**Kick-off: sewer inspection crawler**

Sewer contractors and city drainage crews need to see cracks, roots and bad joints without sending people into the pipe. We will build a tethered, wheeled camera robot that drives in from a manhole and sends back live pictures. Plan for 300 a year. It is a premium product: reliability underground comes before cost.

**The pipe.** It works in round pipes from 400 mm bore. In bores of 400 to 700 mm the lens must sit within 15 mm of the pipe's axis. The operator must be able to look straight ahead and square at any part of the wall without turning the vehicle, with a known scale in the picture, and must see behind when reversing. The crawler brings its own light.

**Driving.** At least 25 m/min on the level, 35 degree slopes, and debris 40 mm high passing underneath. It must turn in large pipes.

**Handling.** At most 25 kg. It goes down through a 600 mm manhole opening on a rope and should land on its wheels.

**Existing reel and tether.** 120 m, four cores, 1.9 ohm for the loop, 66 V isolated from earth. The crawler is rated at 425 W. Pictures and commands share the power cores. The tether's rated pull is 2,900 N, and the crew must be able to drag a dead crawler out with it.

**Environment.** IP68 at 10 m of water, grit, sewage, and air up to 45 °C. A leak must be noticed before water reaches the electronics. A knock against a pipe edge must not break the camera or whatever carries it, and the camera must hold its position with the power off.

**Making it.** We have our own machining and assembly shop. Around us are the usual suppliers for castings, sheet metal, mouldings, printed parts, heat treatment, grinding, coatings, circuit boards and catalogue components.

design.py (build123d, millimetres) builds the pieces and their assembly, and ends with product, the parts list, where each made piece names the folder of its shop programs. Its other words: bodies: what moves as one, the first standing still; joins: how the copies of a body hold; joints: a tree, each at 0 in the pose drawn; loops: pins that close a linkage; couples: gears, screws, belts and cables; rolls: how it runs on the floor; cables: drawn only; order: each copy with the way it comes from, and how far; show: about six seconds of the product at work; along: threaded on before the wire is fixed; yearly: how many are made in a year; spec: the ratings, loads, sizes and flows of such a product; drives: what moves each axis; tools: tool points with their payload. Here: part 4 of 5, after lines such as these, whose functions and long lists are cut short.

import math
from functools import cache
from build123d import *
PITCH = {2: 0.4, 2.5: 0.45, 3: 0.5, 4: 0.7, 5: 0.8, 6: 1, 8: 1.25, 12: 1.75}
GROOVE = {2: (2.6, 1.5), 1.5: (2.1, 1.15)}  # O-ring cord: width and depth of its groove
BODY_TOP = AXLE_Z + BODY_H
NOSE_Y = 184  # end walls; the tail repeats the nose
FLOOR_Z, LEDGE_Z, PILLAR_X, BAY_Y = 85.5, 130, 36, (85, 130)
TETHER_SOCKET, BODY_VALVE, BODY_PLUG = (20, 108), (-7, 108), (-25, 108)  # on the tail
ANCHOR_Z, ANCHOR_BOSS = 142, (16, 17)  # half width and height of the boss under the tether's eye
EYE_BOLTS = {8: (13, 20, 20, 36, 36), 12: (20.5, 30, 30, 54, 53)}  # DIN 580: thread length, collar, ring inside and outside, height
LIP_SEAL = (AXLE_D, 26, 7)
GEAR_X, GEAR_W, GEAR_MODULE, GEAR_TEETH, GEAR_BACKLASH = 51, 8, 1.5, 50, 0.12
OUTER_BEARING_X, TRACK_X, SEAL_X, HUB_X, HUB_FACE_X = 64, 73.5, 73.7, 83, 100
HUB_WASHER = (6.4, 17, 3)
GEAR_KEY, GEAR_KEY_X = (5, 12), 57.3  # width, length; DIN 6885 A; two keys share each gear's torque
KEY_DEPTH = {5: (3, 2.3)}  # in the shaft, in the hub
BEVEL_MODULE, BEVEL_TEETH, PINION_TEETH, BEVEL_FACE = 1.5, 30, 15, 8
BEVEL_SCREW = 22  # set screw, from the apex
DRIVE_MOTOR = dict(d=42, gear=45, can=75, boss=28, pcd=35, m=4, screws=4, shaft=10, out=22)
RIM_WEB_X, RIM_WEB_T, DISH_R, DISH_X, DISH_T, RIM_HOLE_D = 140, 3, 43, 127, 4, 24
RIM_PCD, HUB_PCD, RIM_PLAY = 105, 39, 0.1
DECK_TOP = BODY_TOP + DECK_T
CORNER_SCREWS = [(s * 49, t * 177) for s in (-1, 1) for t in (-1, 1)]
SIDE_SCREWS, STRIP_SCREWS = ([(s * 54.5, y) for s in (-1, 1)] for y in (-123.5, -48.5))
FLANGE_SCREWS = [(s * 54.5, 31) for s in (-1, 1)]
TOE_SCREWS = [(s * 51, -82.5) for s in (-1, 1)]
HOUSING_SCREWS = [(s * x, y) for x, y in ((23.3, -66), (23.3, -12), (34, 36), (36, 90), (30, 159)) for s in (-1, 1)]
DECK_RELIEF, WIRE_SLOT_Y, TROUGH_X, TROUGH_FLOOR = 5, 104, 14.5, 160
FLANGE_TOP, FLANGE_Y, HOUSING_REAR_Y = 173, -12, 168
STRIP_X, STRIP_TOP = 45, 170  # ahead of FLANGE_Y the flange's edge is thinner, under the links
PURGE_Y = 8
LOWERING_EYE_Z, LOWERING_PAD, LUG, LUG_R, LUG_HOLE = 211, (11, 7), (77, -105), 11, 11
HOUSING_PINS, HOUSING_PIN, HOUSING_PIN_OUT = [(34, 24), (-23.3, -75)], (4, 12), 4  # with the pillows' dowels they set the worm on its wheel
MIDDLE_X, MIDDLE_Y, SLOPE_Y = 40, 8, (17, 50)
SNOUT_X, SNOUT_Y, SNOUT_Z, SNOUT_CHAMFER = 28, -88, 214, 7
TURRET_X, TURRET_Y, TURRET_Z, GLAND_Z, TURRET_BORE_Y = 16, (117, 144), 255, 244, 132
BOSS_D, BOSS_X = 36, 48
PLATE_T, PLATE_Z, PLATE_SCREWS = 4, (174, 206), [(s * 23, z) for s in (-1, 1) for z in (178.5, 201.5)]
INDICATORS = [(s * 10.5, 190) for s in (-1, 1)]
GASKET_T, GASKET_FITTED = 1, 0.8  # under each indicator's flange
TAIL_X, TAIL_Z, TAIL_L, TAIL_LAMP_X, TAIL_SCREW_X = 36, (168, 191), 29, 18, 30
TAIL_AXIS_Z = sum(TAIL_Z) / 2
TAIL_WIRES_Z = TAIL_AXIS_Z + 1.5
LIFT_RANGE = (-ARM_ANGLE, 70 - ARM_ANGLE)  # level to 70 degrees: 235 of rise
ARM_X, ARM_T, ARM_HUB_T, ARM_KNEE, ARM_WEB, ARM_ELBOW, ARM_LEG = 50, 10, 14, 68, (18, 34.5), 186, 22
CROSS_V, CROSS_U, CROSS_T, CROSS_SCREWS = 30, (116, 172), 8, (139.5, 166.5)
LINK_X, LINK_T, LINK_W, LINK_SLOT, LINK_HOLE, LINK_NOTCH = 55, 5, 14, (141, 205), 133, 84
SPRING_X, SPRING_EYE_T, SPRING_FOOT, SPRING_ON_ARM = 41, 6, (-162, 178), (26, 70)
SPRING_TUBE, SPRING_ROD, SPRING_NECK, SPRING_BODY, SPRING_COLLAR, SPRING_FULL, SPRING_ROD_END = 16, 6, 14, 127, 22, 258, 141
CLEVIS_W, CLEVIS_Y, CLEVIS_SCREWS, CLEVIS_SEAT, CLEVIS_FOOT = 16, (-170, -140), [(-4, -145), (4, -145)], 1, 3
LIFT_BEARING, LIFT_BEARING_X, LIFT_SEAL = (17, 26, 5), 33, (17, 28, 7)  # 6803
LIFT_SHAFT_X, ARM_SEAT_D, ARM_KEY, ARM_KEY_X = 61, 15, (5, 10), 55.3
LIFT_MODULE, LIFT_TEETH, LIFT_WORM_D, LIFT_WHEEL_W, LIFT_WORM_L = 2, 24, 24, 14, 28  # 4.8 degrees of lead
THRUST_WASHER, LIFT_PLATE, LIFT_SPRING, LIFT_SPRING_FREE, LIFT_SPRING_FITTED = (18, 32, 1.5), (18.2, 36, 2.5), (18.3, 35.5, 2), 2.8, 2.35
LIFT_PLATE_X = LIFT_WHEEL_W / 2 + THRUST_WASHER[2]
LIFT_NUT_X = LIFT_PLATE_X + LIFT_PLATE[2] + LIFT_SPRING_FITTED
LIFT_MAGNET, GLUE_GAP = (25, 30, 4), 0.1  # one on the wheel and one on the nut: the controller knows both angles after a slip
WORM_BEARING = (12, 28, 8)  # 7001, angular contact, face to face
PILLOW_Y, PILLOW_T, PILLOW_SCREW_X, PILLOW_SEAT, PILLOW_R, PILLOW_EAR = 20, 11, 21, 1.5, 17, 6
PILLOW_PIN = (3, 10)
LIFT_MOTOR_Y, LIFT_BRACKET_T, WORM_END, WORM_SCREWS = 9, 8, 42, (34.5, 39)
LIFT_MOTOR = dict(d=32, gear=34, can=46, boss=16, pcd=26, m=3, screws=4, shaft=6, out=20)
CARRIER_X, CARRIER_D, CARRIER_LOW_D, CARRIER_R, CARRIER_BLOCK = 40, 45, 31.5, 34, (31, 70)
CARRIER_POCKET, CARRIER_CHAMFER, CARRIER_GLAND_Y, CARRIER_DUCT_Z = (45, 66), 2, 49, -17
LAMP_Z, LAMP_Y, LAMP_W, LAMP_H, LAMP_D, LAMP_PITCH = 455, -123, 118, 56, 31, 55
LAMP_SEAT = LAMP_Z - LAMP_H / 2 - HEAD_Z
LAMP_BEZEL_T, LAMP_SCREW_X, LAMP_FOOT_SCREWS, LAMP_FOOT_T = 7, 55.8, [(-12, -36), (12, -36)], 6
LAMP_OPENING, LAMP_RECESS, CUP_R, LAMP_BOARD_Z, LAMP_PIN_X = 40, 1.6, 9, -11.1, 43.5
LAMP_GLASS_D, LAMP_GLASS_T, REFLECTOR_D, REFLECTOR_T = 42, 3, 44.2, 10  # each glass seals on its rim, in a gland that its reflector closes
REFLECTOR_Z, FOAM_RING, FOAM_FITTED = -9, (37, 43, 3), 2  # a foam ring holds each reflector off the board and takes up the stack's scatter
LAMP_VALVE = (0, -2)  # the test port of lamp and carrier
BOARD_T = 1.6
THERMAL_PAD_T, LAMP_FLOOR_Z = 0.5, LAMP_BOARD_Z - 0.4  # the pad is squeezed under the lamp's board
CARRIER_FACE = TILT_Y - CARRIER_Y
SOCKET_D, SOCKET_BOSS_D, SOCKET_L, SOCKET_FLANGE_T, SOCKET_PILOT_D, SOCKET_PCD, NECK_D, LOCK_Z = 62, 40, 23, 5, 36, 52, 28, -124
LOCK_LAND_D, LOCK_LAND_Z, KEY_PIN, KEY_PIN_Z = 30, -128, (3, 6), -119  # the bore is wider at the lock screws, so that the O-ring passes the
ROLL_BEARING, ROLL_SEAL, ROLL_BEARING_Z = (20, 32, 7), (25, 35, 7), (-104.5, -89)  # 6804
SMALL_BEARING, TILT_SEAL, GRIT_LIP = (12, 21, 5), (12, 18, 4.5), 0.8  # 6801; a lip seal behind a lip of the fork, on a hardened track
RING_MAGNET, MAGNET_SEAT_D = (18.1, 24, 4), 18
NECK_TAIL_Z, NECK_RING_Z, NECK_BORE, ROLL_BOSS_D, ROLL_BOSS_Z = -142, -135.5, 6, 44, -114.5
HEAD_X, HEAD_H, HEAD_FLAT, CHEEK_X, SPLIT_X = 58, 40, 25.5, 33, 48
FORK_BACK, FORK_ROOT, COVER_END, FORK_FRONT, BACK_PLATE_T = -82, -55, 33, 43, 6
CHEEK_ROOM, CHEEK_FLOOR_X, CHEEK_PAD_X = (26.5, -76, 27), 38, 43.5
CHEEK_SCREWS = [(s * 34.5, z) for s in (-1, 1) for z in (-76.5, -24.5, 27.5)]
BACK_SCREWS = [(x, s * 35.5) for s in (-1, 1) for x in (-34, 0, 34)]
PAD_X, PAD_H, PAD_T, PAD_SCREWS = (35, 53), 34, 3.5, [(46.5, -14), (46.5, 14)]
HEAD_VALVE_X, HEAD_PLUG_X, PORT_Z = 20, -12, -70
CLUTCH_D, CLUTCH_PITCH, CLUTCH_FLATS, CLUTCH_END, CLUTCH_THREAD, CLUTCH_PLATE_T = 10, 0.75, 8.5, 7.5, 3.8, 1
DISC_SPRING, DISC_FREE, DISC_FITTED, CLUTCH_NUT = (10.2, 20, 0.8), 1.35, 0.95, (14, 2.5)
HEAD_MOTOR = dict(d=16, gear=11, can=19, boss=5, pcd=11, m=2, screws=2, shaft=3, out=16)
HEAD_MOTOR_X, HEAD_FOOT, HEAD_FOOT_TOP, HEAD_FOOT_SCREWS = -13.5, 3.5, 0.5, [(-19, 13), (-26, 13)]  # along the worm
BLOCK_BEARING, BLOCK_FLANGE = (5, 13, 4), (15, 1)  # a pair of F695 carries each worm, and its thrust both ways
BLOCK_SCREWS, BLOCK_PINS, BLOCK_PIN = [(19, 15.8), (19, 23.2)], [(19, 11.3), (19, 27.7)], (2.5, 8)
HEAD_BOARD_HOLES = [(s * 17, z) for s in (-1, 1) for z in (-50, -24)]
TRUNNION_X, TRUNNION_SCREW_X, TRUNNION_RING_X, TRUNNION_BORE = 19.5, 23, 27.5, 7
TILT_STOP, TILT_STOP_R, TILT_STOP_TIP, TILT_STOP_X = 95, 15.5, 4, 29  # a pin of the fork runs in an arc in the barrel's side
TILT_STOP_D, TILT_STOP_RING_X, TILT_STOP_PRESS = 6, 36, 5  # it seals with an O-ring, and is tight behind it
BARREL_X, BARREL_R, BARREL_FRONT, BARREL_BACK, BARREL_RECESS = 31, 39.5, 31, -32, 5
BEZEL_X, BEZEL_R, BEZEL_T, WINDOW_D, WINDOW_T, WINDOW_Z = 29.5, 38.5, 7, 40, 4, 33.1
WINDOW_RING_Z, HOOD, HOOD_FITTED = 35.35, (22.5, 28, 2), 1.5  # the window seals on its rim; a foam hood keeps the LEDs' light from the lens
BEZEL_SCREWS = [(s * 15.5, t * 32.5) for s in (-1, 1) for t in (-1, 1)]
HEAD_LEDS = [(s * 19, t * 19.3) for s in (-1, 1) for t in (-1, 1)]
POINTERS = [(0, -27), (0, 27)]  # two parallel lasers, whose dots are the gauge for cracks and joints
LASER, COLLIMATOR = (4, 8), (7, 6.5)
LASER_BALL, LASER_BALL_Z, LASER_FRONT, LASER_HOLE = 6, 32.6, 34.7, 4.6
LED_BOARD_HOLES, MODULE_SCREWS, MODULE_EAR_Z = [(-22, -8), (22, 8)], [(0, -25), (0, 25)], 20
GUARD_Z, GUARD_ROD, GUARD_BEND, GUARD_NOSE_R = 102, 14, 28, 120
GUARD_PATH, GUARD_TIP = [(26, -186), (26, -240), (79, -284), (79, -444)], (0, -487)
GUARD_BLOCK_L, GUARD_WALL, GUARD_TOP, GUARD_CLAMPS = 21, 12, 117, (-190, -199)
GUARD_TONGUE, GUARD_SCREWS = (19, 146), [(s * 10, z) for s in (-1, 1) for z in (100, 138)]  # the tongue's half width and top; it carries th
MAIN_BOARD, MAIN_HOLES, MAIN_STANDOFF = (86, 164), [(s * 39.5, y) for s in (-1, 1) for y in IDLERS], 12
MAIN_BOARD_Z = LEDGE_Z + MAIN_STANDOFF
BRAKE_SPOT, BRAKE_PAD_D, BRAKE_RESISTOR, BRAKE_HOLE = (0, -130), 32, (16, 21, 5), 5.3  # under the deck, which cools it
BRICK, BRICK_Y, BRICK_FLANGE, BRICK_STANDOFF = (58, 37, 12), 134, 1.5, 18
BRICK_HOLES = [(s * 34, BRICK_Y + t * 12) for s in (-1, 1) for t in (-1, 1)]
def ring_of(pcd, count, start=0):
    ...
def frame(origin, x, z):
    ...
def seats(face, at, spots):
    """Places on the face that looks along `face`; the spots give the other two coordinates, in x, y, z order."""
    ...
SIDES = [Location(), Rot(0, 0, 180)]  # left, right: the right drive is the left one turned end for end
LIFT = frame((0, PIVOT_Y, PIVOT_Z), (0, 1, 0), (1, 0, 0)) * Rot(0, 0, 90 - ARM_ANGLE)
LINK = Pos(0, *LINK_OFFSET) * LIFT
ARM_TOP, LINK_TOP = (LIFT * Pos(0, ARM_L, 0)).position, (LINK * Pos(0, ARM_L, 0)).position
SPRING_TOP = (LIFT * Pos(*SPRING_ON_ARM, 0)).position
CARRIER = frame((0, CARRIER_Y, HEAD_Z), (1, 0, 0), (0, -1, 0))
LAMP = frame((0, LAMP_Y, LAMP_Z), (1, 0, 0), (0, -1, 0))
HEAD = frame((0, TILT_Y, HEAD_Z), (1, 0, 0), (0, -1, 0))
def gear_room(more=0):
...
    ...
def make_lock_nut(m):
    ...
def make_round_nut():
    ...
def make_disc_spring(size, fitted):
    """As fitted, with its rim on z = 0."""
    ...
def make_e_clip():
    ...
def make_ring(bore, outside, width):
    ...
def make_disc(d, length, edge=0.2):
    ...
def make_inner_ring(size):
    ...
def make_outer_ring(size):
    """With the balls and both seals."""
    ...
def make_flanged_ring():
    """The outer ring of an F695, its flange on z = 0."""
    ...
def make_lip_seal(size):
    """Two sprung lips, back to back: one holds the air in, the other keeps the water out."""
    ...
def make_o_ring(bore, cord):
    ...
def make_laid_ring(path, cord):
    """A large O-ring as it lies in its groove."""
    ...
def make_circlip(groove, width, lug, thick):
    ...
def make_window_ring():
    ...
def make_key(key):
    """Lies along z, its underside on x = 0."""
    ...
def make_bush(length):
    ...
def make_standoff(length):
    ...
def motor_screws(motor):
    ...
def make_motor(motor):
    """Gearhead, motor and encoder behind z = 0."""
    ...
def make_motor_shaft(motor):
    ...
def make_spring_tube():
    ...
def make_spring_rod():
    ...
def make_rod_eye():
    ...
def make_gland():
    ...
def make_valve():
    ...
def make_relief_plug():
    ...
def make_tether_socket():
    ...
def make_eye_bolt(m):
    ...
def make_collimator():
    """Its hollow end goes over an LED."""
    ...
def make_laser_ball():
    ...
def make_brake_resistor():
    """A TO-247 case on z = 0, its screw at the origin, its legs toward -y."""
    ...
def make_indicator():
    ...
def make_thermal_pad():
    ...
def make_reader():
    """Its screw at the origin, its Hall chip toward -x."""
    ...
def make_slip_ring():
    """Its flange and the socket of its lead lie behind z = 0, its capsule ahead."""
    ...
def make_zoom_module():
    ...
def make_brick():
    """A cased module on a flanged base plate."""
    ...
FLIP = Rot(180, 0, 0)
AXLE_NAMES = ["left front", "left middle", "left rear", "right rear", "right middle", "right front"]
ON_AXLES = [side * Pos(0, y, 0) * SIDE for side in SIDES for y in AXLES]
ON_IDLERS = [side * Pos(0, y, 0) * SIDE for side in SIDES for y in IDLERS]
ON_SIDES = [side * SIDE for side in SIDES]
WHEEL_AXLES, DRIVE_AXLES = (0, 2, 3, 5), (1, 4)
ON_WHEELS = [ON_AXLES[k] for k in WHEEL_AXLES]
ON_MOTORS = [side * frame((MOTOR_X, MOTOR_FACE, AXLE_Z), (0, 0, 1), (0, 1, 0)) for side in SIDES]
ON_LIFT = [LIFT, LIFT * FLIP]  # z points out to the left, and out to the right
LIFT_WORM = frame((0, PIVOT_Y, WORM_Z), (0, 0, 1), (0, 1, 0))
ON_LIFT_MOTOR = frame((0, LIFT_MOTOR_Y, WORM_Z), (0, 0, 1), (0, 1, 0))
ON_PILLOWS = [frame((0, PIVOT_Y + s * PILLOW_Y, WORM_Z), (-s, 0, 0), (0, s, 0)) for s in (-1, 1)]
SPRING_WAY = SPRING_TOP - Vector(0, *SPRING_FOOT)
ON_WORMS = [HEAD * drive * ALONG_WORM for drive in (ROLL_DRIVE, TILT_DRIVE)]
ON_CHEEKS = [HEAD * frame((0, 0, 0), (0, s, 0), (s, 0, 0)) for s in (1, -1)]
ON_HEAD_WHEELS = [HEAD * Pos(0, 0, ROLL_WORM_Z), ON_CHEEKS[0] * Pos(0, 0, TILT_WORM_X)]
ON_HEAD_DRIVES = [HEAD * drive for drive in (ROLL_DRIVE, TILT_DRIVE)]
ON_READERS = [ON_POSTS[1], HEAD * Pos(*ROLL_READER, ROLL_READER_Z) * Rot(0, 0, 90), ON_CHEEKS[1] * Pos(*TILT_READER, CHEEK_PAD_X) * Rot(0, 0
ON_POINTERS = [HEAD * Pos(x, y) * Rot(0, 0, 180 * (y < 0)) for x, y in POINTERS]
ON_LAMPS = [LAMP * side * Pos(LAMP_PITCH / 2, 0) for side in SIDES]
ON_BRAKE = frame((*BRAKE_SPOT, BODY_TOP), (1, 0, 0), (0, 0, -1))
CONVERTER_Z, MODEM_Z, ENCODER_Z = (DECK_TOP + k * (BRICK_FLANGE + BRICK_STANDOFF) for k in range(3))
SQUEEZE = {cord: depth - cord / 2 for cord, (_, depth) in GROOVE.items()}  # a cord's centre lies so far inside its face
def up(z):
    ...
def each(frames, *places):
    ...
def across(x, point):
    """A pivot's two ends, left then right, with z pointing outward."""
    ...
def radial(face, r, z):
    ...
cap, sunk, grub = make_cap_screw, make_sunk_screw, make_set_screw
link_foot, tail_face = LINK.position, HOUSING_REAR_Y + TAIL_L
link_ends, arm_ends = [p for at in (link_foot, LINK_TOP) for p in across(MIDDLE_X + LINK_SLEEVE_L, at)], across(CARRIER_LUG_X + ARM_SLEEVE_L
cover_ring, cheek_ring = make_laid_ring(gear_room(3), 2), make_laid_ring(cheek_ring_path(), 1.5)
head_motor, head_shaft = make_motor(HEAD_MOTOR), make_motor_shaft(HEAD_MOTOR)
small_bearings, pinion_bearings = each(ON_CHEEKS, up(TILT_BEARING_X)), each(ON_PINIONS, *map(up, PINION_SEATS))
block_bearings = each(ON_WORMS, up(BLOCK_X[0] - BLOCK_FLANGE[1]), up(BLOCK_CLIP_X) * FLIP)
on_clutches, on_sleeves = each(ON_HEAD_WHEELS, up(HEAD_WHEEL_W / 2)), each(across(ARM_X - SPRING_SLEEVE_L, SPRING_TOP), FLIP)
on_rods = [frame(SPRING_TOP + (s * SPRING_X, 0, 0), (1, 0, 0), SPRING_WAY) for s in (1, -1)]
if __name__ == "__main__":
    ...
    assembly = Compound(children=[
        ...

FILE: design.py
        *[p * cap(5, 14) for p in each(ON_WHEELS, *seats("+Z", DISH_X + DISH_T, ring_of(HUB_PCD, 3, 90)))],  # Wheel screw
        *[p * make_small_hub() for p in ON_SIDES],  # Small hub
        *[p * make_small_tyre() for p in ON_SIDES],  # Small tyre
        *[p * up(HUB_FACE_X) * make_ring(*HUB_WASHER) for p in ON_AXLES],  # Hub washer
        *[p * up(HUB_FACE_X + HUB_WASHER[2]) * cap(6, 16) for p in ON_AXLES],  # Hub screw

        *[p * make_standoff(MAIN_STANDOFF) for p in seats("+Z", LEDGE_Z, MAIN_HOLES)],  # Board standoff
        up(MAIN_BOARD_Z) * make_main_board(),  # Main board-1
        *[p * cap(3, 6) for p in seats("+Z", MAIN_BOARD_Z + BOARD_T, MAIN_HOLES)],  # Main board screw
        seats("+Y", NOSE_Y, [TETHER_SOCKET])[0] * make_tether_socket(),  # Tether socket-1
        seats("+Y", NOSE_Y + ANCHOR_BOSS[1], [(0, ANCHOR_Z)])[0] * make_eye_bolt(12),  # Tether anchor-1
        seats("+Y", NOSE_Y, [BODY_VALVE])[0] * make_valve(),  # Fill valve-1
        seats("+Y", NOSE_Y, [BODY_PLUG])[0] * make_relief_plug(),  # Relief plug-2
        Pos() * make_guard_bracket(),  # Guard bracket-1
        up(GUARD_Z) * make_guard_loop(),  # Guard loop-1
        *[p * cap(5, 20) for p in seats("-Y", -NOSE_Y - GUARD_WALL, GUARD_SCREWS)],  # Guard screw
        *[p * grub(6, 8) for p in seats("+Z", GUARD_TOP, [(s * GUARD_PATH[0][0], y) for s in (-1, 1) for y in GUARD_CLAMPS])],  # Guard clamp screw

        Pos() * make_deck(),  # Deck-1
        up(BODY_TOP - SQUEEZE[2]) * make_laid_ring(deck_ring_path(), 2),  # Deck seal-1
        *[p * cap(4, 16) for p in seats("+Z", DECK_TOP, CORNER_SCREWS)],  # Corner screw
        *[p * cap(4, 12) for p in seats("+Z", DECK_TOP - 4.2, SIDE_SCREWS)],  # Side screw
        *[p * sunk(4, 25) for p in seats("+Z", FLANGE_TOP, FLANGE_SCREWS)],  # Flange screw
        *[p * sunk(4, 20) for p in seats("+Z", STRIP_TOP, STRIP_SCREWS)],  # Strip screw
        *[p * cap(3, 8) for p in seats("+Z", STRIP_TOP, TOE_SCREWS)],  # Toe screw
        Pos() * make_lift_housing(),  # Lift housing-1
        up(DECK_TOP + SQUEEZE[2]) * make_laid_ring(housing_ring_path(), 2),  # Housing seal-1
        *[p * sunk(4, 12) for p in seats("-Z", BODY_TOP + DECK_RELIEF, HOUSING_SCREWS)],  # Housing screw
        *[p * make_disc(*HOUSING_PIN, 0.4) for p in seats("+Z", DECK_TOP - HOUSING_PIN_OUT, HOUSING_PINS)],  # Housing pin
        ON_BRAKE * make_brake_resistor(),  # Brake resistor-1
        ON_BRAKE * up(BRAKE_RESISTOR[2]) * cap(3, 10),  # Resistor screw-1
        Pos(0, PURGE_Y, SNOUT_Z) * make_ring(5.7, 10, 1),  # Purge seal-1
        Pos(0, PURGE_Y, SNOUT_Z + 1) * cap(5, 6),  # Purge screw-1
        seats("+Y", HOUSING_REAR_Y + LOWERING_PAD[1], [(0, LOWERING_EYE_Z)])[0] * make_eye_bolt(8),  # Lowering eye-1
        Pos() * make_front_plate(),  # Front plate-1
        *[p * make_ring(12, 18, GASKET_T) for p in seats("-Y", SNOUT_Y + (GASKET_T - GASKET_FITTED) / 2, INDICATORS)],  # Indicator gasket
        *[p * make_indicator() for p in seats("-Y", SNOUT_Y - GASKET_FITTED, INDICATORS)],  # Indicator
        *[p * cap(3, 8) for p in seats("-Y", SNOUT_Y - 2, PLATE_SCREWS)],  # Plate screw
        seats("+Y", HOUSING_REAR_Y, [(0, TAIL_WIRES_Z)])[0] * FLIP * make_ring(*DUCT_BUSH),  # Tail bush-1
        Pos() * make_tail_housing(),  # Tail housing-1
        Plane.XZ.offset(-HOUSING_REAR_Y - SQUEEZE[1.5]).location * make_laid_ring(tail_ring_path(), 1.5),  # Tail seal-1
        *[p * cap(4, 25) for p in seats("+Y", HOUSING_REAR_Y + 18, [(s * TAIL_SCREW_X, TAIL_AXIS_Z + 5) for s in (-1, 1)])],  # Tail screw
        seats("+Y", tail_face - 12, [(0, TAIL_AXIS_Z)])[0] * make_disc(15.9, 12),  # Rear camera-1
        *[p * make_disc(11.9, 8) for p in seats("+Y", tail_face - 8, [(s * TAIL_LAMP_X, TAIL_AXIS_Z) for s in (-1, 1)])],  # Rear lamp
        *[p * make_standoff(BRICK_STANDOFF) for z in (CONVERTER_Z, MODEM_Z) for p in seats("+Z", z + BRICK_FLANGE, BRICK_HOLES)],  # Stack standoff
        Pos(0, BRICK_Y, CONVERTER_Z) * make_brick(),  # Converter-1
        Pos(0, BRICK_Y, MODEM_Z) * make_brick(),  # Modem-1
        Pos(0, BRICK_Y, ENCODER_Z) * make_brick(),  # Video encoder-1
        *[p * cap(3, 6) for p in seats("+Z", ENCODER_Z + BRICK_FLANGE, BRICK_HOLES)],  # Stack screw

        *[p * make_worm_pillow() for p in ON_PILLOWS],  # Worm pillow
        *[p * make_inner_ring(WORM_BEARING) for p in ON_PILLOWS],  # Worm bearing inner
        *[p * make_outer_ring(WORM_BEARING) for p in ON_PILLOWS],  # Worm bearing outer
        LIFT_WORM * make_lift_worm(),  # Lift worm-1
        *[LIFT_WORM * radial("+X", 6.25, -z) * grub(3, 4) for z in WORM_SCREWS],  # Lift worm set screw
        ON_LIFT_MOTOR * Rot(0, 0, -90) * make_lift_motor_bracket(),  # Lift motor bracket-1
        ON_LIFT_MOTOR * make_motor(LIFT_MOTOR),  # Lift motor-1
        ON_LIFT_MOTOR * make_motor_shaft(LIFT_MOTOR),  # Lift motor shaft-1
        *[ON_LIFT_MOTOR * p * sunk(3, 12) for p in seats("+Z", LIFT_BRACKET_T, motor_screws(LIFT_MOTOR))],  # Lift motor screw
        *[p * cap(4, 12) for p in seats("+Z", DECK_TOP - PILLOW_SEAT + PILLOW_EAR, PILLOW_SCREWS)],  # Pillow screw
        *[p * make_disc(*PILLOW_PIN, 0.3) for p in seats("+Z", DECK_TOP - PILLOW_SEAT - PILLOW_PIN[1] / 2, PILLOW_PINS)],  # Pillow pin
        *[p * make_reader() for p in ON_READERS],  # Angle reader
        *[p * up(2.5) * cap(2.5, 6) for p in ON_READERS],  # Reader screw
        LIFT * make_lift_shaft(),  # Lift shaft-1
        LIFT * make_lift_wheel(),  # Lift wheel-1
        ON_LIFT[1] * up(LIFT_WHEEL_W / 2) * make_ring(*THRUST_WASHER),  # Thrust washer-1
        ON_LIFT[1] * up(LIFT_PLATE_X) * make_lift_clutch_plate(),  # Lift clutch plate-1
        ON_LIFT[1] * up(LIFT_NUT_X - LIFT_SPRING_FITTED) * make_disc_spring(LIFT_SPRING, LIFT_SPRING_FITTED),  # Lift disc spring-1
        ON_LIFT[1] * up(LIFT_NUT_X) * make_lift_clutch_nut(),  # Lift clutch nut-1
        *[p * up(LIFT_NUT_X) * make_ring(*LIFT_MAGNET) for p in ON_LIFT],  # Lift magnet
        *[p * up(LIFT_BEARING_X) * make_inner_ring(LIFT_BEARING) for p in ON_LIFT],  # Lift bearing inner
        *[p * up(LIFT_BEARING_X) * make_outer_ring(LIFT_BEARING) for p in ON_LIFT],  # Lift bearing outer
        *[p * up(LIFT_CLIP_X) * make_circlip(*LIFT_CLIP) for p in ON_LIFT],  # Lift circlip
        *[p * up(BOSS_X - 0.3) * FLIP * make_lip_seal(LIFT_SEAL) for p in ON_LIFT],  # Lift seal
        LIFT * make_left_arm(),  # Left arm-1
        LIFT * make_right_arm(),  # Right arm-1
        *[p * Pos(ARM_SEAT_D / 2 - KEY_DEPTH[5][0], 0, ARM_KEY_X) * make_key(ARM_KEY) for p in ON_LIFT],  # Arm key
        *[p * up(LIFT_SHAFT_X) * make_ring(6.4, 18, 1.6) for p in ON_LIFT],  # Arm washer
        *[p * up(LIFT_SHAFT_X + 1.6) * make_button_screw(6, 12) for p in ON_LIFT],  # Arm screw
        *[LIFT * p * cap(4, 20) for p in ARM_CLAMP_SEATS],  # Arm clamp screw
        LIFT * make_cross_plate(),  # Cross plate-1
        *[p * cap(3, 14) for u in CROSS_SCREWS for p in across(ARM_X + ARM_T - 3, (LIFT * Pos(CROSS_V, u)).position)],  # Cross screw
        *[LINK * up(x) * make_link() for x in (LINK_X, -LINK_X - LINK_T)],  # Link
        *[p * make_bush(6) for at in (link_foot, LINK_TOP) for p in across(LINK_X + LINK_T, at)],  # Link bush
        *[p * make_link_sleeve() for at in (link_foot, LINK_TOP) for p in across(MIDDLE_X, at)],  # Link sleeve
        *[p * make_ring(5.3, 10, 1) for p in link_ends + arm_ends],  # Pivot washer
        *[p * up(1) * make_button_screw(5, 30) for p in link_ends],  # Link pivot screw
        *[p * make_bush(6) for p in each(across(ARM_X, ARM_TOP), FLIP, up(ARM_T))],  # Arm bush
        *[p * make_arm_sleeve() for p in across(CARRIER_LUG_X, ARM_TOP)],  # Arm sleeve
        *[p * up(1) * make_button_screw(5, 20) for p in arm_ends],  # Arm pivot screw
        *[Pos(s * SPRING_X, 0, 0) * make_clevis() for s in (1, -1)],  # Clevis
        *[Pos(s * SPRING_X, 0, 0) * p * cap(3, 8) for s in (1, -1) for p in seats("+Z", DECK_TOP + CLEVIS_FOOT, CLEVIS_SCREWS)],  # Clevis screw
        *[p * make_shoulder_screw(16) for p in across(SPRING_X - CLEVIS_W / 2, SPRING_FOOT)],  # Clevis pin
        *[p * FLIP * make_lock_nut(5) for p in across(SPRING_X - CLEVIS_W / 2, SPRING_FOOT)],  # Clevis nut
        *[frame((s * SPRING_X, *SPRING_FOOT), (1, 0, 0), SPRING_WAY) * make_spring_tube() for s in (1, -1)],  # Gas spring tube
        *[p * make_spring_rod() for p in on_rods],  # Gas spring rod
        *[p * make_rod_eye() for p in on_rods],  # Rod eye
        *[p * FLIP * make_spring_sleeve() for p in across(ARM_X, SPRING_TOP)],  # Spring sleeve
        *[p * sunk(4, 30) for p in across(ARM_X + ARM_T, SPRING_TOP)],  # Spring pin
        *[p * make_ring(4.3, 9, 0.8) for p in on_sleeves],  # Spring washer
        *[p * up(0.8) * make_lock_nut(4) for p in on_sleeves],  # Spring nut
        seats("-Y", TURRET_Y[0], [(0, GLAND_Z)])[0] * make_gland(),  # Cable gland-1

        CARRIER * make_carrier(),  # Carrier-1
        CARRIER * seats("-Z", -CARRIER_D, [(0, CARRIER_GLAND_Y)])[0] * make_gland(),  # Cable gland-2
        CARRIER * seats("+Y", LAMP_SEAT - SQUEEZE[1.5], [(0, CARRIER_DUCT_Z)])[0] * make_o_ring(21, 1.5),  # Duct O-ring-1
        LAMP * make_lamp_housing(),  # Lamp housing-1
        *[LAMP * p * cap(4, 14) for p in seats("+Y", LAMP_FOOT_T - LAMP_H / 2, LAMP_FOOT_SCREWS)],  # Lamp foot screw
        LAMP * seats("-Z", -LAMP_D, [LAMP_VALVE])[0] * make_valve(),  # Fill valve-3
        LAMP * LAMP_DUCT * FLIP * make_ring(*DUCT_BUSH),  # Duct bush-1
        LAMP * up(LAMP_FLOOR_Z) * make_thermal_pad(),  # Thermal pad-1
        LAMP * up(LAMP_BOARD_Z) * make_lamp_board(),  # Lamp board-1
        LAMP * Pos(*LAMP_BOARD_SCREW, LAMP_BOARD_Z + BOARD_T) * cap(3, 6),  # Lamp board screw-1
        *[LAMP * side * Pos(LAMP_PIN_X, 0, REFLECTOR_Z - 4) * make_disc(2, 8) for side in SIDES],  # Reflector pin
        *[p * up(REFLECTOR_Z) * make_reflector() for p in ON_LAMPS],  # Reflector
        *[p * up(FOAM_SEAT_Z - (FOAM_RING[2] + FOAM_FITTED) / 2) * make_ring(*FOAM_RING) for p in ON_LAMPS],  # Foam ring
        *[p * up(LAMP_GLASS_Z) * make_disc(LAMP_GLASS_D, LAMP_GLASS_T) for p in ON_LAMPS],  # Lamp glass
        *[p * up(LAMP_GLASS_Z + GROOVE[1.5][0] / 2) * make_o_ring(41.5, 1.5) for p in ON_LAMPS],  # Glass O-ring
        LAMP * up(-SQUEEZE[1.5]) * make_laid_ring(stadium(24.5), 1.5),  # Lamp seal-1
        LAMP * make_lamp_bezel(),  # Lamp bezel-1
        *[LAMP * side * Pos(LAMP_SCREW_X, 0, LAMP_BEZEL_T - 2.5) * cap(3, 10) for side in SIDES],  # Lamp bezel screw

        HEAD * make_head_socket(),  # Head socket-1
        HEAD * up(CARRIER_FACE - 2.4) * make_o_ring(33.5, 1.5),  # Socket O-ring-1
        *[HEAD * p * cap(4, 12) for p in seats("+Z", CARRIER_FACE + SOCKET_FLANGE_T, ring_of(SOCKET_PCD, 6))],  # Socket screw
        *[HEAD * p * grub(4, 8) for p in across(LOCK_FLOOR + 8, (0, LOCK_Z))],  # Head lock screw
        HEAD * make_neck(),  # Neck-1
        HEAD * up(NECK_RING_Z) * make_o_ring(25.5, 1.5),  # Neck O-ring-1
        HEAD * seats("-Y", KEY_PIN[1] - KEY_PIN_OUT - LOCK_LAND_D / 2, [(0, KEY_PIN_Z)])[0] * make_disc(*KEY_PIN, 0.3),  # Key pin-1
        HEAD * up(NECK_TAIL_Z) * make_slip_ring(),  # Slip ring-1
        HEAD * up(NECK_TAIL_Z + (GLAND_LEAD_L + SLIP_RING_GLAND[1]) / 2) * make_o_ring(12.5, 1.5),  # Slip ring O-ring-1
        *[HEAD * p * cap(2, 5) for p in seats("-Z", NECK_TAIL_Z - 1.5, ring_of(SLIP_RING["pcd"], 2, 90))],  # Slip ring screw
        *[HEAD * up(z) * make_inner_ring(ROLL_BEARING) for z in ROLL_BEARING_Z],  # Roll bearing inner
        *[HEAD * up(z) * make_outer_ring(ROLL_BEARING) for z in ROLL_BEARING_Z],  # Roll bearing outer
        HEAD * up(ROLL_BOSS_Z + 0.5) * make_lip_seal(ROLL_SEAL),  # Roll seal-1
        HEAD * up(ROLL_BEARING_Z[1] + ROLL_BEARING[2]) * make_circlip(19, 2.6, 4, 1.2),  # Roll circlip-1
        HEAD * up(ROLL_MAGNET_Z) * make_ring(*RING_MAGNET),  # Ring magnet-1
        HEAD * make_back_plate(),  # Back plate-1
        HEAD * up(FORK_BACK - SQUEEZE[1.5]) * make_laid_ring(base_ring_path(), 1.5),  # Back seal-1
        *[HEAD * p * cap(3, 10) for p in seats("-Z", FORK_BACK - 3, BACK_SCREWS)],  # Back screw
        *[p * make_head_wheel() for p in ON_HEAD_WHEELS],  # Head wheel
        *[p * make_clutch_plate() for p in on_clutches],  # Clutch plate
        *[p * up(CLUTCH_PLATE_T) * make_disc_spring(DISC_SPRING, DISC_FITTED) for p in on_clutches],  # Disc spring
        *[p * up(CLUTCH_PLATE_T + DISC_FITTED) * make_round_nut() for p in on_clutches],  # Clutch nut
        ON_CHEEKS[1] * up(CHEEK_PAD_X + 1) * make_ring(12.1, 18, 3),  # Tilt magnet-1
        *[p * make_head_worm() for p in ON_WORMS],  # Head worm

        *[p * radial("+X", 4.125, HEAD_WORM_SCREW) * grub(2, 3) for p in ON_WORMS],  # Head worm set screw
        *[p * make_worm_block() for p in ON_HEAD_DRIVES],  # Worm block
        *[p * make_inner_ring(BLOCK_BEARING) for p in block_bearings],  # Block bearing inner
        *[p * make_flanged_ring() for p in block_bearings],  # Block bearing outer
        *[p * up(BLOCK_CLIP_X) * make_e_clip() for p in ON_WORMS],  # Worm clip
        *[p * make_disc(*BLOCK_PIN, 0.25) for p in each(ON_HEAD_DRIVES, *seats("+Z", HEAD_FOOT_TOP - BLOCK_PIN[1], BLOCK_PINS))],  # Block pin
        *[p * up(HEAD_MOTOR_X) * head_motor for p in ON_WORMS],  # Head motor
        *[p * up(HEAD_MOTOR_X) * head_shaft for p in ON_WORMS],  # Head motor shaft
        *[p * sunk(2, 6) for p in each(ON_WORMS, *seats("+Z", HEAD_MOTOR_X + 2.5, motor_screws(HEAD_MOTOR)))],  # Head motor screw
        *[p * make_head_motor_bracket() for p in ON_HEAD_DRIVES],  # Head motor bracket
        *[p * cap(2.5, 10) for p in each(ON_HEAD_DRIVES, *seats("+Z", HEAD_FOOT_TOP, HEAD_FOOT_SCREWS + BLOCK_SCREWS))],  # Head drive screw
        HEAD * make_fork(),  # Fork-1
        ON_CHEEKS[0] * Pos(0, -TILT_STOP_R) * make_tilt_stop_pin(),  # Tilt stop pin-1
        ON_CHEEKS[0] * Pos(0, -TILT_STOP_R, TILT_STOP_RING_X) * make_o_ring(3.5, 1.5),  # Stop pin O-ring-1
        HEAD * seats("+Y", HEAD_H, [(HEAD_VALVE_X, PORT_Z)])[0] * make_valve(),  # Fill valve-2
        HEAD * seats("+Y", HEAD_H, [(HEAD_PLUG_X, PORT_Z)])[0] * make_relief_plug(),  # Relief plug-1
        *[HEAD * side * make_cheek_cover() for side in SIDES],  # Cheek cover
        *[p * up(SPLIT_X + SQUEEZE[1.5]) * cheek_ring for p in ON_CHEEKS],  # Cheek seal
        *[p * cap(2.5, 8) for p in each(ON_CHEEKS, *seats("+Z", SPLIT_X + 2, CHEEK_SCREWS))],  # Cheek screw
        *[HEAD * side * up(FORK_FRONT) * make_cheek_pad() for side in SIDES],  # Cheek pad
        *[HEAD * p * cap(2, 6) for p in each(SIDES, *seats("+Z", FORK_FRONT + PAD_T - 2, PAD_SCREWS))],  # Pad screw
        ON_CHEEKS[1] * up(CHEEK_PAD_X) * make_head_board(),  # Head board-1
        *[ON_CHEEKS[1] * p * cap(2.5, 6) for p in seats("+Z", CHEEK_PAD_X + BOARD_T, HEAD_BOARD_HOLES)],  # Head board screw
        ON_CHEEKS[0] * make_drive_trunnion(),  # Drive trunnion-1
        ON_CHEEKS[1] * make_wire_trunnion(),  # Wire trunnion-1
        *[p * make_inner_ring(SMALL_BEARING) for p in small_bearings],  # Small bearing inner
        *[p * make_outer_ring(SMALL_BEARING) for p in small_bearings],  # Small bearing outer
        ON_CHEEKS[1] * up(TRUNNION_X) * make_ring(TRUNNION_BORE - 1, TRUNNION_BORE - 0.05, 28.5),  # Wire liner-1
        *[p * up(TRUNNION_RING_X) * make_o_ring(9.5, 1.5) for p in ON_CHEEKS],  # Trunnion O-ring
        *[p * up(TILT_SEAL_X) * make_lip_seal(TILT_SEAL) for p in ON_CHEEKS],  # Tilt seal
        HEAD * make_barrel(),  # Barrel-1
        *[HEAD * side * Pos(TRUNNION_SCREW_X, 0, 13.2) * grub(4, 8) for side in SIDES],  # Trunnion set screw
        HEAD * make_zoom_module(),  # Zoom camera-1
        HEAD * up(WINDOW_Z - (HOOD[2] + HOOD_FITTED) / 2) * make_ring(*HOOD),  # Lens hood-1
        *[HEAD * p * cap(2, 6) for p in seats("+Z", MODULE_EAR_Z + 2, MODULE_SCREWS)],  # Camera screw
        HEAD * up(BARREL_FLOOR) * make_led_board(),  # LED board-1
        *[HEAD * p * cap(2, 6) for p in seats("+Z", BARREL_FLOOR + BOARD_T, LED_BOARD_HOLES)],  # LED board screw
        HEAD * up(BARREL_FRONT - SQUEEZE[1.5]) * make_laid_ring(barrel_ring_path(), 1.5),  # Barrel seal-1
        HEAD * make_bezel(),  # Bezel-1
        *[HEAD * p * cap(3, 10) for p in seats("+Z", BEZEL_FACE - 2.5, BEZEL_SCREWS)],  # Bezel screw
        HEAD * up(WINDOW_RING_Z) * make_o_ring(39.5, 1.5),  # Window O-ring-1
        HEAD * up(WINDOW_Z) * make_disc(WINDOW_D - 0.1, WINDOW_T, 0.6),  # Window-1
        HEAD * up(WINDOW_Z - 1) * make_window_ring(),  # Window ring-1
        *[HEAD * p * make_disc(LENS_D, LENS_T) for p in seats("+Z", LENS_Z, HEAD_LEDS + POINTERS)],  # LED lens
        *[HEAD * p * make_collimator() for p in seats("+Z", LENS_Z - COLLIMATOR[1], HEAD_LEDS)],  # Collimator
        *[p * up(LASER_FRONT - LASER[1]) * make_disc(*LASER) for p in ON_POINTERS],  # Laser
        *[p * up(LASER_BALL_Z) * make_laser_ball() for p in ON_POINTERS],  # Laser ball
        *[p * up(CLAMP_Z) * make_laser_clamp() for p in ON_POINTERS],  # Laser clamp
        *[HEAD * p * cap(2, 4) for p in seats("-Z", CLAMP_Z, CLAMP_SCREWS)],  # Laser clamp screw
    ])


# ---------------------------------------------------------------- Product
def no(name, *numbers):
    return [f"{name}-{k}" for k in numbers]


def lot(name, count, set_no=0):
    """One set of `count` copies."""
    return no(name, *range(set_no * count + 1, (set_no + 1) * count + 1))


def bearing(name, k):
    return [f"{name} bearing inner-{k}", f"{name} bearing outer-{k}"]


def clutch(k):
    """A head wheel and what presses it, in the order of fitting."""
    return [f"{piece}-{k}" for piece in ("Head wheel", "Clutch plate", "Disc spring", "Clutch nut")]


def put(copies, way=None, travel=40):
    copies = [copies] if isinstance(copies, str) else copies
    return {"put": copies, "from": list(way), "travel": travel} if way else {"put": copies}


def group(name, *steps):
    return {"group": name, "steps": list(steps)}


def xyz(place):
    return [round(v, 3) for v in (place.position if isinstance(place, Location) else Vector(place))]


def way_of(place):
    return xyz(place.z_axis.direction)


def made(name, material, finish):
    return {name: {"folder": name.lower().replace(" ", "_"), "material": material, "finish": finish}}


def unit(name, material, finish, grams, *threads, **more):
    return {"bought": name, "material": material, "finish": finish, "grams": grams, **({"threads": list(threads)} if threads else {}), **more}


def thread(male, d, start, end, pitch=None):
    return {"male": male, "d": d, "pitch": pitch or PITCH[d], "from": list(start), "to": list(end)}


def stud(d, length, pitch=None):
    return thread(True, d, (0, 0, 0), (0, 0, -length), pitch)


def gear_motor(name, motor, grams):
    holes = [thread(False, motor["m"], (x, y, 0), (x, y, -2 * motor["m"])) for x, y in motor_screws(motor)]
    return unit(name, "steel C45", "steel", grams, *holes), unit(name, "steel C45", "steel", round(0.0058 * motor["shaft"] ** 2 * (motor["out"] + 6), 1))


def laid_ring(path, cord):
    length = path.faces()[0].outer_wire().length
    return unit(f"O-ring {round(length / math.pi - cord)} x {cord}, NBR 70", "rubber NBR", "black rubber", round(length * cord ** 2 * math.pi / 4 * 0.00125, 1))


def lip_seal(size, grams):
    return unit("rotary shaft seal {} x {} x {}, type DC with two sprung lips, nbr".format(*size), "rubber NBR", "black rubber", grams)


def eye_bolt(m, rating, grams):
    return unit(f"eye bolt DIN580 M{m}, {rating} kg, stainless A2", "stainless steel 304", "stainless steel", grams, stud(m, EYE_BOLTS[m][0]))


def shoulder_screw(length):
    return unit(f"shoulder screw 6 x {length}, M5, ISO 7379, stainless A2", "stainless steel 304", "stainless steel", round(3.6 + 0.22 * length, 1), thread(True, 5, (0, 0, -2.4), (0, 0, -9.5)))


def key(size, material="steel C45"):
    return unit(f"round-ended feather key {size[0]} x {size[0]} x {size[1]} to DIN 6885, {material}", material, "steel", round(size[0] ** 2 * size[1] * 0.0072, 1))


def standoff(length):
    return unit(f"brass standoff M3 x {length} with a 6 mm stud", "brass C360", "brass", round(0.2 * length, 1), stud(3, 6), thread(False, 3, (0, 0, length), (0, 0, length - 7)))


ALU, STAINLESS, BRONZE = "aluminium 6061-T6", "stainless steel 304", "phosphor bronze"
RED, BLACK, GREY, BRIGHT = "#d8304a anodised aluminium", "#202022 anodised aluminium", "#3c3c40 anodised aluminium", "aluminium"
MADE = {
    (ALU, RED): ["Body", "Gear cover", "Carrier", "Fork", "Back plate", "Barrel", "Bezel", "Tail housing"],
    (ALU, BLACK): ["Deck", "Lift housing", "Front plate", "Left arm", "Right arm", "Cross plate", "Clevis"],
    (ALU, GREY): ["Cheek cover", "Lamp housing"],
    (ALU, BRIGHT): ["Seal carrier", "Motor bracket", "Wheel spacer", "Outer rim", "Inner rim", "Small hub", "Worm pillow", "Lift motor bracket", "Head motor bracket", "Worm block", "Reflector"],
    (STAINLESS, "stainless steel"): ["Link", "Link sleeve", "Arm sleeve", "Spring sleeve", "Guard loop", "Guard bracket", "Lamp bezel", "Head socket", "Clutch plate", "Lift clutch plate", "Laser clamp"],
    ("stainless steel 420", "stainless steel"): ["Axle", "Drive axle", "Lift shaft", "Neck", "Drive trunnion", "Wire trunnion"],  # pump-shaft bar, bought tempered to 500 MPa of yield; the seals' tracks are induction-hardened and ground
    ("stainless steel 303", "stainless steel"): ["Head worm", "Lift clutch nut", "Tilt stop pin"],
    ("case-hardening steel 16MnCr5", "steel"): ["Axle gear", "Idler gear", "Lift worm"],
    (BRONZE, "bronze"): ["Lift wheel", "Head wheel"],
    ("acetal (POM)", "black plastic"): ["Cheek pad"],
    ("rubber NR", "black rubber"): ["Tyre", "Small tyre"],  # corundum grit is moulded into the face of the treads
    ("FR4", "green plastic"): ["Main board", "Head board", "LED board", "Lamp board"],
}
STANDARD = {  # screws are A2-70; those in shafts, wheels, gears, pivots and motor brackets go in with threadlocker, which no join lists
    "ISO4762 M2x4": ["Laser clamp screw"], "ISO4762 M2x5": ["Slip ring screw"], "ISO4762 M2x6": ["Pad screw", "Camera screw", "LED board screw"],
    "ISO4762 M2.5x6": ["Reader screw", "Head board screw"], "ISO4762 M2.5x8": ["Cheek screw"], "ISO4762 M2.5x10": ["Head drive screw"],
    "ISO4762 M3x6": ["Main board screw", "Stack screw", "Lamp board screw"], "ISO4762 M3x8": ["Carrier screw", "Plate screw", "Clevis screw", "Toe screw"],
    "ISO4762 M3x10": ["Lamp bezel screw", "Back screw", "Bezel screw", "Resistor screw"], "ISO4762 M3x14": ["Cross screw"],
    "ISO4762 M4x12": ["Side screw", "Pillow screw", "Socket screw"], "ISO4762 M4x14": ["Bracket screw", "Lamp foot screw"],
    "ISO4762 M4x16": ["Corner screw"], "ISO4762 M4x20": ["Arm clamp screw"], "ISO4762 M4x25": ["Tail screw"],
    "ISO4762 M5x6": ["Purge screw"], "ISO4762 M5x12": ["Rim screw"], "ISO4762 M5x14": ["Wheel screw"], "ISO4762 M5x20": ["Guard screw"], "ISO4762 M6x16": ["Hub screw"],
    "ISO10642 M2x6": ["Head motor screw"], "ISO10642 M3x12": ["Lift motor screw"], "ISO10642 M4x12": ["Housing screw"], "ISO10642 M4x16": ["Cover screw"],
    "ISO10642 M4x20": ["Strip screw"], "ISO10642 M4x25": ["Flange screw"], "ISO10642 M4x30": ["Spring pin"],
    "ISO7380 M4x30": ["Motor screw"], "ISO7380 M5x20": ["Arm pivot screw"], "ISO7380 M5x30": ["Link pivot screw"], "ISO7380 M6x12": ["Arm screw"],
    "ISO4026 M2x3": ["Head worm set screw"], "ISO4026 M3x4": ["Lift worm set screw"], "ISO4026 M4x6": ["Bevel set screw"], "ISO4026 M4x8": ["Head lock screw", "Trunnion set screw"], "ISO4026 M6x8": ["Guard clamp screw"],
    "ISO7089 M4": ["Spring washer"], "ISO7089 M5": ["Pivot washer"], "ISO10511 M4": ["Spring nut"], "ISO7040 M5": ["Clevis nut"], "DIN6799 4": ["Worm clip"],
    "ISO2338 10x24": ["Idler pin"], "ISO2338 4x12": ["Bracket pin", "Housing pin"], "ISO2338 3x10": ["Pillow pin"], "ISO2338 3x6": ["Key pin"], "ISO2338 2.5x8": ["Block pin"], "ISO2338 2x8": ["Reflector pin"],
    "ORING 37.5x1.5": ["Carrier O-ring"], "ORING 21x1.5": ["Duct O-ring"], "ORING 33.5x1.5": ["Socket O-ring"], "ORING 25.5x1.5": ["Neck O-ring"],
    "ORING 12.5x1.5": ["Slip ring O-ring"], "ORING 9.5x1.5": ["Trunnion O-ring"], "ORING 39.5x1.5": ["Window O-ring"], "ORING 41.5x1.5": ["Glass O-ring"], "ORING 3.5x1.5": ["Stop pin O-ring"],
    **{f"BEARING {code}": [f"{name} bearing inner", f"{name} bearing outer"] for name, code in (("Axle", 6002), ("Idler", 6000), ("Pinion", 6902), ("Small", 6801), ("Lift", 6803), ("Roll", 6804))},
}
pieces = {name: entry for (material, finish), names in MADE.items() for piece in names for name, entry in made(piece, material, finish).items()}
pieces |= {name: {"bought": code, **({"finish": "stainless steel"} if code.startswith("ISO") else {})} for code, names in STANDARD.items() for name in names}
pieces["Drive motor"], pieces["Drive motor shaft"] = gear_motor("planetary gear motor 42 mm, 24 V 90 W, 93 rpm, 7 N m, 10 mm shaft in two ball bearings, encoder", DRIVE_MOTOR, 700)
pieces["Lift motor"], pieces["Lift motor shaft"] = gear_motor("planetary gear motor 32 mm, 24 V 10 W, 24 rpm, 1.7 N m at 0.4 A", LIFT_MOTOR, 270)
pieces["Head motor"], pieces["Head motor shaft"] = gear_motor("planetary gear motor 16 mm, 12 V 2 W, 160 rpm, 0.06 N m at 0.2 A, shaft in ball bearings", HEAD_MOTOR, 28)
GAS_SPRING = f"gas spring with eye 6/16, rod end M6, stroke {SPRING_FULL - SPRING_NECK - SPRING_BODY - SPRING_COLLAR}, length {SPRING_FULL}, 50 N"
WORM_BALLS, BLOCK_BALLS = "angular contact ball bearing 7001 B 2RS, 12 x 28 x 8, static rating 2.6 kN", "flanged ball bearing F695 ZZ, 5 x 13 x 4, static rating 430 N"
pieces |= {
    "Gas spring tube": unit(GAS_SPRING, "mild steel S235", "black paint", 75),
    "Gas spring rod": unit(GAS_SPRING, "steel C45", "chrome", 27, thread(True, 6, (0, 0, -SPRING_NECK), (0, 0, -SPRING_COLLAR))),
    "Rod eye": unit("screw-on eye for gas springs, M6, hole 6.1, 6 thick, black", "mild steel S235", "black paint", 10, thread(False, 6, (0, 0, -SPRING_COLLAR), (0, 0, 2 - SPRING_NECK))),
    "Worm bearing inner": unit(WORM_BALLS, "bearing steel 100Cr6", "steel", 7), "Worm bearing outer": unit(WORM_BALLS, "bearing steel 100Cr6", "steel", 14),
    "Block bearing inner": unit(BLOCK_BALLS, "bearing steel 100Cr6", "steel", 0.8), "Block bearing outer": unit(BLOCK_BALLS, "bearing steel 100Cr6", "steel", 2),
    "Disc spring": unit(f"disc spring DIN 2093 B, 20 x 10.2 x 0.8, free height {DISC_FREE}, 748 N", "spring steel", "blackened steel", 1.5, flexible=True),
    "Lift disc spring": unit(f"disc spring DIN 2093 A, 35.5 x 18.3 x 2, free height {LIFT_SPRING_FREE}, 5190 N", "spring steel", "blackened steel", 11.4),
    "Thrust washer": unit("steel-backed PTFE thrust washer 18 x 32 x 1.5", "mild steel S235", "steel", 6),
    "Clutch nut": unit("slotted round panel nut M10x0.75, 14 wide, 2.5 thick, brass", "brass C360", "brass", 1.7, thread(False, CLUTCH_D, (0, 0, 0), (0, 0, CLUTCH_NUT[1]), CLUTCH_PITCH)),
    "Bevel wheel": unit("straight bevel gear, module 1.5, 30 teeth, hexagon bore 12, case-hardened", "case-hardening steel 16MnCr5", "blackened steel", 110, thread(False, 4, (0, 12, BEVEL_SCREW), (0, 6, BEVEL_SCREW))),
    "Bevel pinion": unit("straight bevel pinion, module 1.5, 15 teeth, with ground shank 15 x 21 and D-bore 10, case-hardened", "case-hardening steel 16MnCr5", "blackened steel", 45),
    "Gear key": key(GEAR_KEY), "Arm key": key(ARM_KEY, STAINLESS),
    "Axle seal": lip_seal(LIP_SEAL, 5.5), "Lift seal": lip_seal(LIFT_SEAL, 6), "Roll seal": lip_seal(ROLL_SEAL, 8), "Tilt seal": lip_seal(TILT_SEAL, 1.3),
    "Cover seal": laid_ring(gear_room(3), 2), "Deck seal": laid_ring(deck_ring_path(), 2), "Housing seal": laid_ring(housing_ring_path(), 2),
    "Tail seal": laid_ring(tail_ring_path(), 1.5), "Lamp seal": laid_ring(stadium(24.5), 1.5), "Back seal": laid_ring(base_ring_path(), 1.5),
    "Cheek seal": laid_ring(cheek_ring_path(), 1.5), "Barrel seal": laid_ring(barrel_ring_path(), 1.5),
    "Hub washer": unit("heavy washer DIN 7349 M6, 17 x 3", "stainless steel 304", "stainless steel", 4.6),
    "Arm washer": unit("large or penny washer ISO7093 M6, 18 x 1.6", "stainless steel 304", "stainless steel", 2.8),
    "Lift circlip": unit("shaft circlip DIN 471 17 x 1, groove 16.2 x 1.1", "spring steel", "blackened steel", 0.8, flexible=True),
    "Roll circlip": unit("shaft circlip DIN 471 20 x 1.2, groove 19 x 1.3", "spring steel", "blackened steel", 1.3, flexible=True),
    "Window ring": unit("flat-wire snap ring for a 40 bore, groove 42 x 1.1", "stainless spring steel 301", "stainless steel", 2.3, flexible=True),
    **dict.fromkeys(["Link bush", "Arm bush"], unit("flanged plain bush 8 x 10 x 6, flange 14, plastic", "acetal (POM)", "dark grey plastic", 0.4)),
    "Duct bush": unit("nylon cable bush 8 x 10 x 5.5", "PA6", "black plastic", 0.2), "Wire liner": unit("nylon tube 6 x 7, 28.5 long", "PA6", "white plastic", 0.3),
    "Purge seal": unit("bonded seal M5, 5.7 x 10 x 1, stainless with NBR lip", STAINLESS, "stainless steel", 0.4),
    "Clevis pin": shoulder_screw(16),
    "Board standoff": standoff(MAIN_STANDOFF), "Stack standoff": standoff(BRICK_STANDOFF),
    "Cable gland": unit("brass cable gland M16 x 1.5, cable 5 to 9 mm, with O-ring, IP68", "brass C360", "chrome", 22, stud(16, 6, 1.5)),
    "Tether socket": unit("circular panel socket M20 x 1.5, 4 poles, 10 A, keyed, with O-ring and a plug at its back, IP68", "stainless steel 304", "stainless steel", 47, stud(20, 12, 1.5)),
    "Tether anchor": eye_bolt(12, 340, 163), "Lowering eye": eye_bolt(8, 140, 55),
    "Fill valve": unit("screw-in fill valve M8 with sealing ring and cap", "stainless steel 304", "stainless steel", 9, stud(8, 7)),
    "Relief plug": unit("pressure relief plug M8, 0.7 bar, with sealing ring", "stainless steel 304", "stainless steel", 9, stud(8, 7)),
    "Indicator": unit("flanged signal lamp 12 mm, 5 V, red and green, IP68", "PC", "dark grey plastic", 3),
    "Tail bush": unit("slit nylon cable bush 8 x 10 x 5.5", "PA6", "black plastic", 0.2),
    "Indicator gasket": unit("flat rubber washer 12 x 18 x 1, NBR 70", "rubber NBR", "black rubber", 0.2),
    "Thermal pad": unit("thermal pad 0.5 mm, silicone, 3 W/mK, cut to the board", "silicone", "grey rubber", 4),
    "Gap pad": unit("self-adhesive thermal gap pad 24 x 16 x 1.5, silicone, 6 W/mK", "silicone", "grey rubber", 1.8),
    "Foam ring": unit("silicone foam ring 37 x 43 x 3", "foam", "black rubber", 0.4), "Lens hood": unit("self-adhesive foam ring 22.5 x 28 x 2, matt black", "foam", "black rubber", 0.1),
    "Rear camera": unit("sealed camera insert 16 x 12, 1080p AHD, 5 V 0.8 W", "glass", "dark grey plastic", 6),
    "Rear lamp": unit("sealed LED insert 12 x 8, white, 12 to 15 V, 3 W", "glass", "clear", 3),
    "Converter": unit("DC-DC converter, flanged quarter brick with thermal foil, input filter and surge clamp, 36 to 75 V in, 24 V 21 A out, 95 %", ALU, "black plastic", 105),
    "Brake resistor": unit("power resistor 3.3 ohm, 100 W, TO-247 with insulated back, with thermal paste, lead and plug", "PBT-GF30", "black plastic", 7),
    "Modem": unit("power-line Ethernet modem for DC lines to 100 V, flanged module, 9 to 15 V, 2 W", ALU, "aluminium", 45),
    "Video encoder": unit("two-channel video encoder, AHD to H.264 over Ethernet, with serial port, flanged module, 9 to 15 V, 3 W", ALU, "aluminium", 45),
    "Angle reader": unit("off-axis Hall angle sensor, 3.3 V, PWM output", "PBT-GF30", "black plastic", 1),
    "Ring magnet": unit("ring magnet 24 x 18 x 4, magnetised across, neodymium", "neodymium", "nickel", 5.9),
    "Lift magnet": unit("ring magnet 30 x 25 x 4, magnetised across, neodymium", "neodymium", "nickel", 6.5),
    "Tilt magnet": unit("ring magnet 18 x 12 x 3, magnetised across, neodymium", "neodymium", "nickel", 3.1),
    "Slip ring": unit("potted gas-tight capsule slip ring 12.5 mm with flange and keyed socket, 8 ways, 2 A", "PBT-GF30", "black plastic", 8),
    "Zoom camera": unit("block camera 1080p AHD, 10 x optical zoom, 9 to 15 V, 3 W", "PC", "black plastic", 85),
    "Window": unit("sapphire window 40 x 4", "glass", "clear", 20), "Lamp glass": unit("toughened glass disc 42 x 3, ground edge", "glass", "clear", 10.4),
    "LED lens": unit("glass window 8 x 2.5", "glass", "clear", 0.3), "Collimator": unit("TIR collimator 7 x 6.5 for 3535 LEDs, 50 degrees", "PC", "clear", 0.2),
    "Laser": unit("red dot laser module 4 x 8, 650 nm, 1 mW, class 2, 5 V 25 mA, with 70 mm lead and plug", "brass C360", "brass", 0.6),
    "Laser ball": unit("drilled brass ball 6, hole 4.1", "brass C360", "brass", 0.4),
}

LEFT, RIGHT, AHEAD, BEHIND, ABOVE, BELOW = (1, 0, 0), (-1, 0, 0), (0, -1, 0), (0, 1, 0), (0, 0, 1), (0, 0, -1)
OUTWARD, HANDS = (LEFT, RIGHT), ("left", "right")
IDLER_NAMES = ["left front idler", "left rear idler", "right rear idler", "right front idler"]
SHAFTS = ["Axle-1", "Drive axle-1", "Axle-2", "Axle-3", "Drive axle-2", "Axle-4"]
GEAR_TRAINS = [["Axle gear-1", "Idler gear-1", "Axle gear-2", "Idler gear-2", "Axle gear-3"], ["Axle gear-6", "Idler gear-4", "Axle gear-5", "Idler gear-3", "Axle gear-4"]]  # from the nose
ARMS, TRUNNIONS, HEAD_AXES = ["Left arm-1", "Right arm-1"], ["Drive trunnion-1", "Wire trunnion-1"], ("head roll", "head tilt")
bodies, joins, joints, couples, loops = {"frame": ["Body-1"]}, [], [], [], []


def hinge(name, on, at, axis, **more):
    joints.append({"name": name, "type": "hinge", "on": on, "moves": name, "at": xyz(at), "axis": list(axis), **more})


def join(kind, first, *others):
    joins.extend([first, other, kind] for other in others)


def mesh(follows, drive, ratio, *between):
    couples.append({"follows": follows, "drive": drive, "ratio": ratio, "between": list(between)})


# Wheel drives
for k, name in enumerate(AXLE_NAMES):
    n = k + 1
    bodies[name] = [SHAFTS[k], *lot("Axle bearing inner", 2, k), *lot("Gear key", 2, k), *[f"{piece}-{n}" for piece in ("Axle gear", "Hub washer", "Hub screw")]]
    hinge(name, "frame", ON_AXLES[k] * up(GEAR_X), LEFT)
    join("press", SHAFTS[k], *lot("Axle bearing inner", 2, k))
    join("press", f"Seal carrier-{n}", f"Axle seal-{n}")
for w, k in enumerate(WHEEL_AXLES):
    bodies[AXLE_NAMES[k]] += [*[f"{piece}-{w + 1}" for piece in ("Wheel spacer", "Outer rim", "Inner rim", "Tyre")], *lot("Rim screw", 6, w), *lot("Wheel screw", 3, w)]
    bodies[IDLER_NAMES[w]] = [f"Idler gear-{w + 1}", f"Idler bearing outer-{w + 1}"]
    hinge(IDLER_NAMES[w], "frame", ON_IDLERS[w] * up(GEAR_X), LEFT)
    join("press", *bodies[IDLER_NAMES[w]])
    join("press", f"Idler pin-{w + 1}", "Body-1", f"Idler bearing inner-{w + 1}")
for s, hand in enumerate(HANDS):
    n = s + 1
    bodies[f"{hand} middle"] += [f"{piece}-{n}" for piece in ("Bevel wheel", "Bevel set screw", "Small hub", "Small tyre")]
    bodies[f"{hand} motor"] = [f"Drive motor shaft-{n}", f"Bevel pinion-{n}", *lot("Pinion bearing inner", 2, s)]
    hinge(f"{hand} motor", "frame", ON_MOTORS[s], BEHIND)
    join("glue", f"Small hub-{n}", f"Small tyre-{n}")
    join("press", f"Bevel pinion-{n}", *lot("Pinion bearing inner", 2, s))
    join("press", "Body-1", *lot("Bracket pin", 2, s))
    join("glue", f"Motor bracket-{n}", f"Gap pad-{n}")
    train = [(f"{hand} {name}", gear) for name, gear in zip(("front", "front idler", "middle", "rear idler", "rear"), GEAR_TRAINS[s])]
    for (drive, driver), (follows, follower) in zip(train, train[1:]):
        mesh(follows, drive, -1, follower, driver)
    mesh(f"{hand} motor", f"{hand} middle", BEVEL_TEETH / PINION_TEETH, f"Bevel pinion-{n}", f"Bevel wheel-{n}")

# Lift
LIFT_CLUTCH = ["Thrust washer-1", "Lift clutch plate-1", "Lift disc spring-1"]
bodies["lift"] = ["Lift shaft-1", "Lift wheel-1", *LIFT_CLUTCH, "Lift clutch nut-1", *lot("Lift magnet", 2), *ARMS, "Cross plate-1", *lot("Cross screw", 4), *lot("Arm bush", 4),
                  *[c for piece in ("Lift bearing inner", "Lift circlip", "Arm key", "Arm washer", "Arm screw", "Arm clamp screw", "Spring sleeve", "Spring pin", "Spring washer", "Spring nut") for c in lot(piece, 2)]]
bodies["lift worm"] = ["Lift worm-1", *lot("Lift worm set screw", 2), "Lift motor shaft-1", *lot("Worm bearing inner", 2)]
bodies["carrier"] = ["Carrier-1", "Cable gland-2", "Duct O-ring-1", "Lamp housing-1", "Fill valve-3", "Duct bush-1", "Thermal pad-1", "Lamp board-1", "Lamp board screw-1", "Lamp seal-1", "Lamp bezel-1",
                     *lot("Link sleeve", 2, 1), *lot("Link pivot screw", 2, 1), *no("Pivot washer", 3, 4, 5, 6),
                     "Head socket-1", "Socket O-ring-1", *lot("Socket screw", 6), "Neck-1", "Neck O-ring-1", "Key pin-1", "Slip ring-1", "Slip ring O-ring-1", "Roll circlip-1", "Ring magnet-1", *clutch(1),
                     *[c for piece in ("Arm sleeve", "Arm pivot screw", "Lamp foot screw", "Reflector pin", "Reflector", "Foam ring", "Lamp glass", "Glass O-ring", "Lamp bezel screw", "Head lock screw", "Slip ring screw", "Roll bearing inner") for c in lot(piece, 2)]]
hinge("lift", "frame", LIFT, RIGHT, range=list(LIFT_RANGE))  # the gas springs leave 4 N m at most of the head's 9; they stop it 1 degree below level, and leave the clutch 7 degrees to slip above the top
hinge("lift worm", "frame", LIFT_WORM, BEHIND)
hinge("carrier", "lift", ARM_TOP, LEFT, range=list(LIFT_RANGE))
mesh("lift worm", "lift", LIFT_TEETH, "Lift worm-1", "Lift wheel-1")
join("glue", "Lift wheel-1", "Lift magnet-1")
join("glue", "Lift clutch nut-1", "Lift magnet-2", "Lift shaft-1")  # threadlocker keeps the clutch's setting
join("press", "Deck-1", *lot("Pillow pin", 4))
join("press", "Lift housing-1", *lot("Housing pin", 2))
join("glue", "Lamp housing-1", "Duct bush-1")
join("glue", "Lift housing-1", "Tail bush-1")
join("glue", "Tail housing-1", "Rear camera-1", *lot("Rear lamp", 2))
for s, (hand, side) in enumerate(zip(HANDS, (1, -1))):
    n, link, tube, rod = s + 1, f"{hand} link", f"{hand} spring", f"{hand} spring rod"
    bodies |= {link: [f"Link-{n}", *no("Link bush", n, n + 2)], tube: [f"Gas spring tube-{n}"], rod: [f"Gas spring rod-{n}", f"Rod eye-{n}"]}
    hinge(link, "frame", LINK * up(side * LINK_X), RIGHT, range=list(LIFT_RANGE))
    hinge(tube, "frame", (side * SPRING_X, *SPRING_FOOT), LEFT, range=[-10, 5])
    joints.append({"name": rod, "type": "slide", "on": tube, "moves": rod, "at": xyz(SPRING_TOP + (side * SPRING_X, 0, 0)), "axis": xyz(SPRING_WAY.normalized()), "range": [-71, 23]})
    loops += [{"between": [link, "carrier"], "at": xyz(LINK_TOP + (side * LINK_X, 0, 0)), "axis": list(LEFT)}, {"between": [rod, "lift"], "at": xyz(SPRING_TOP + (side * SPRING_X, 0, 0)), "axis": list(LEFT)}]
    join("press", *bodies[link])
    join("press", ARMS[s], *lot("Arm bush", 2, s))
    join("clamp", ARMS[s], "Lift shaft-1")
    join("press", "Lift shaft-1", f"Lift bearing inner-{n}")
    join("snap", f"Lift circlip-{n}", "Lift shaft-1")
    join("press", "Lift housing-1", f"Lift seal-{n}")
    join("press", "Lift worm-1", f"Worm bearing inner-{n}")
    join("press", f"Reflector-{n}", f"Reflector pin-{n}")
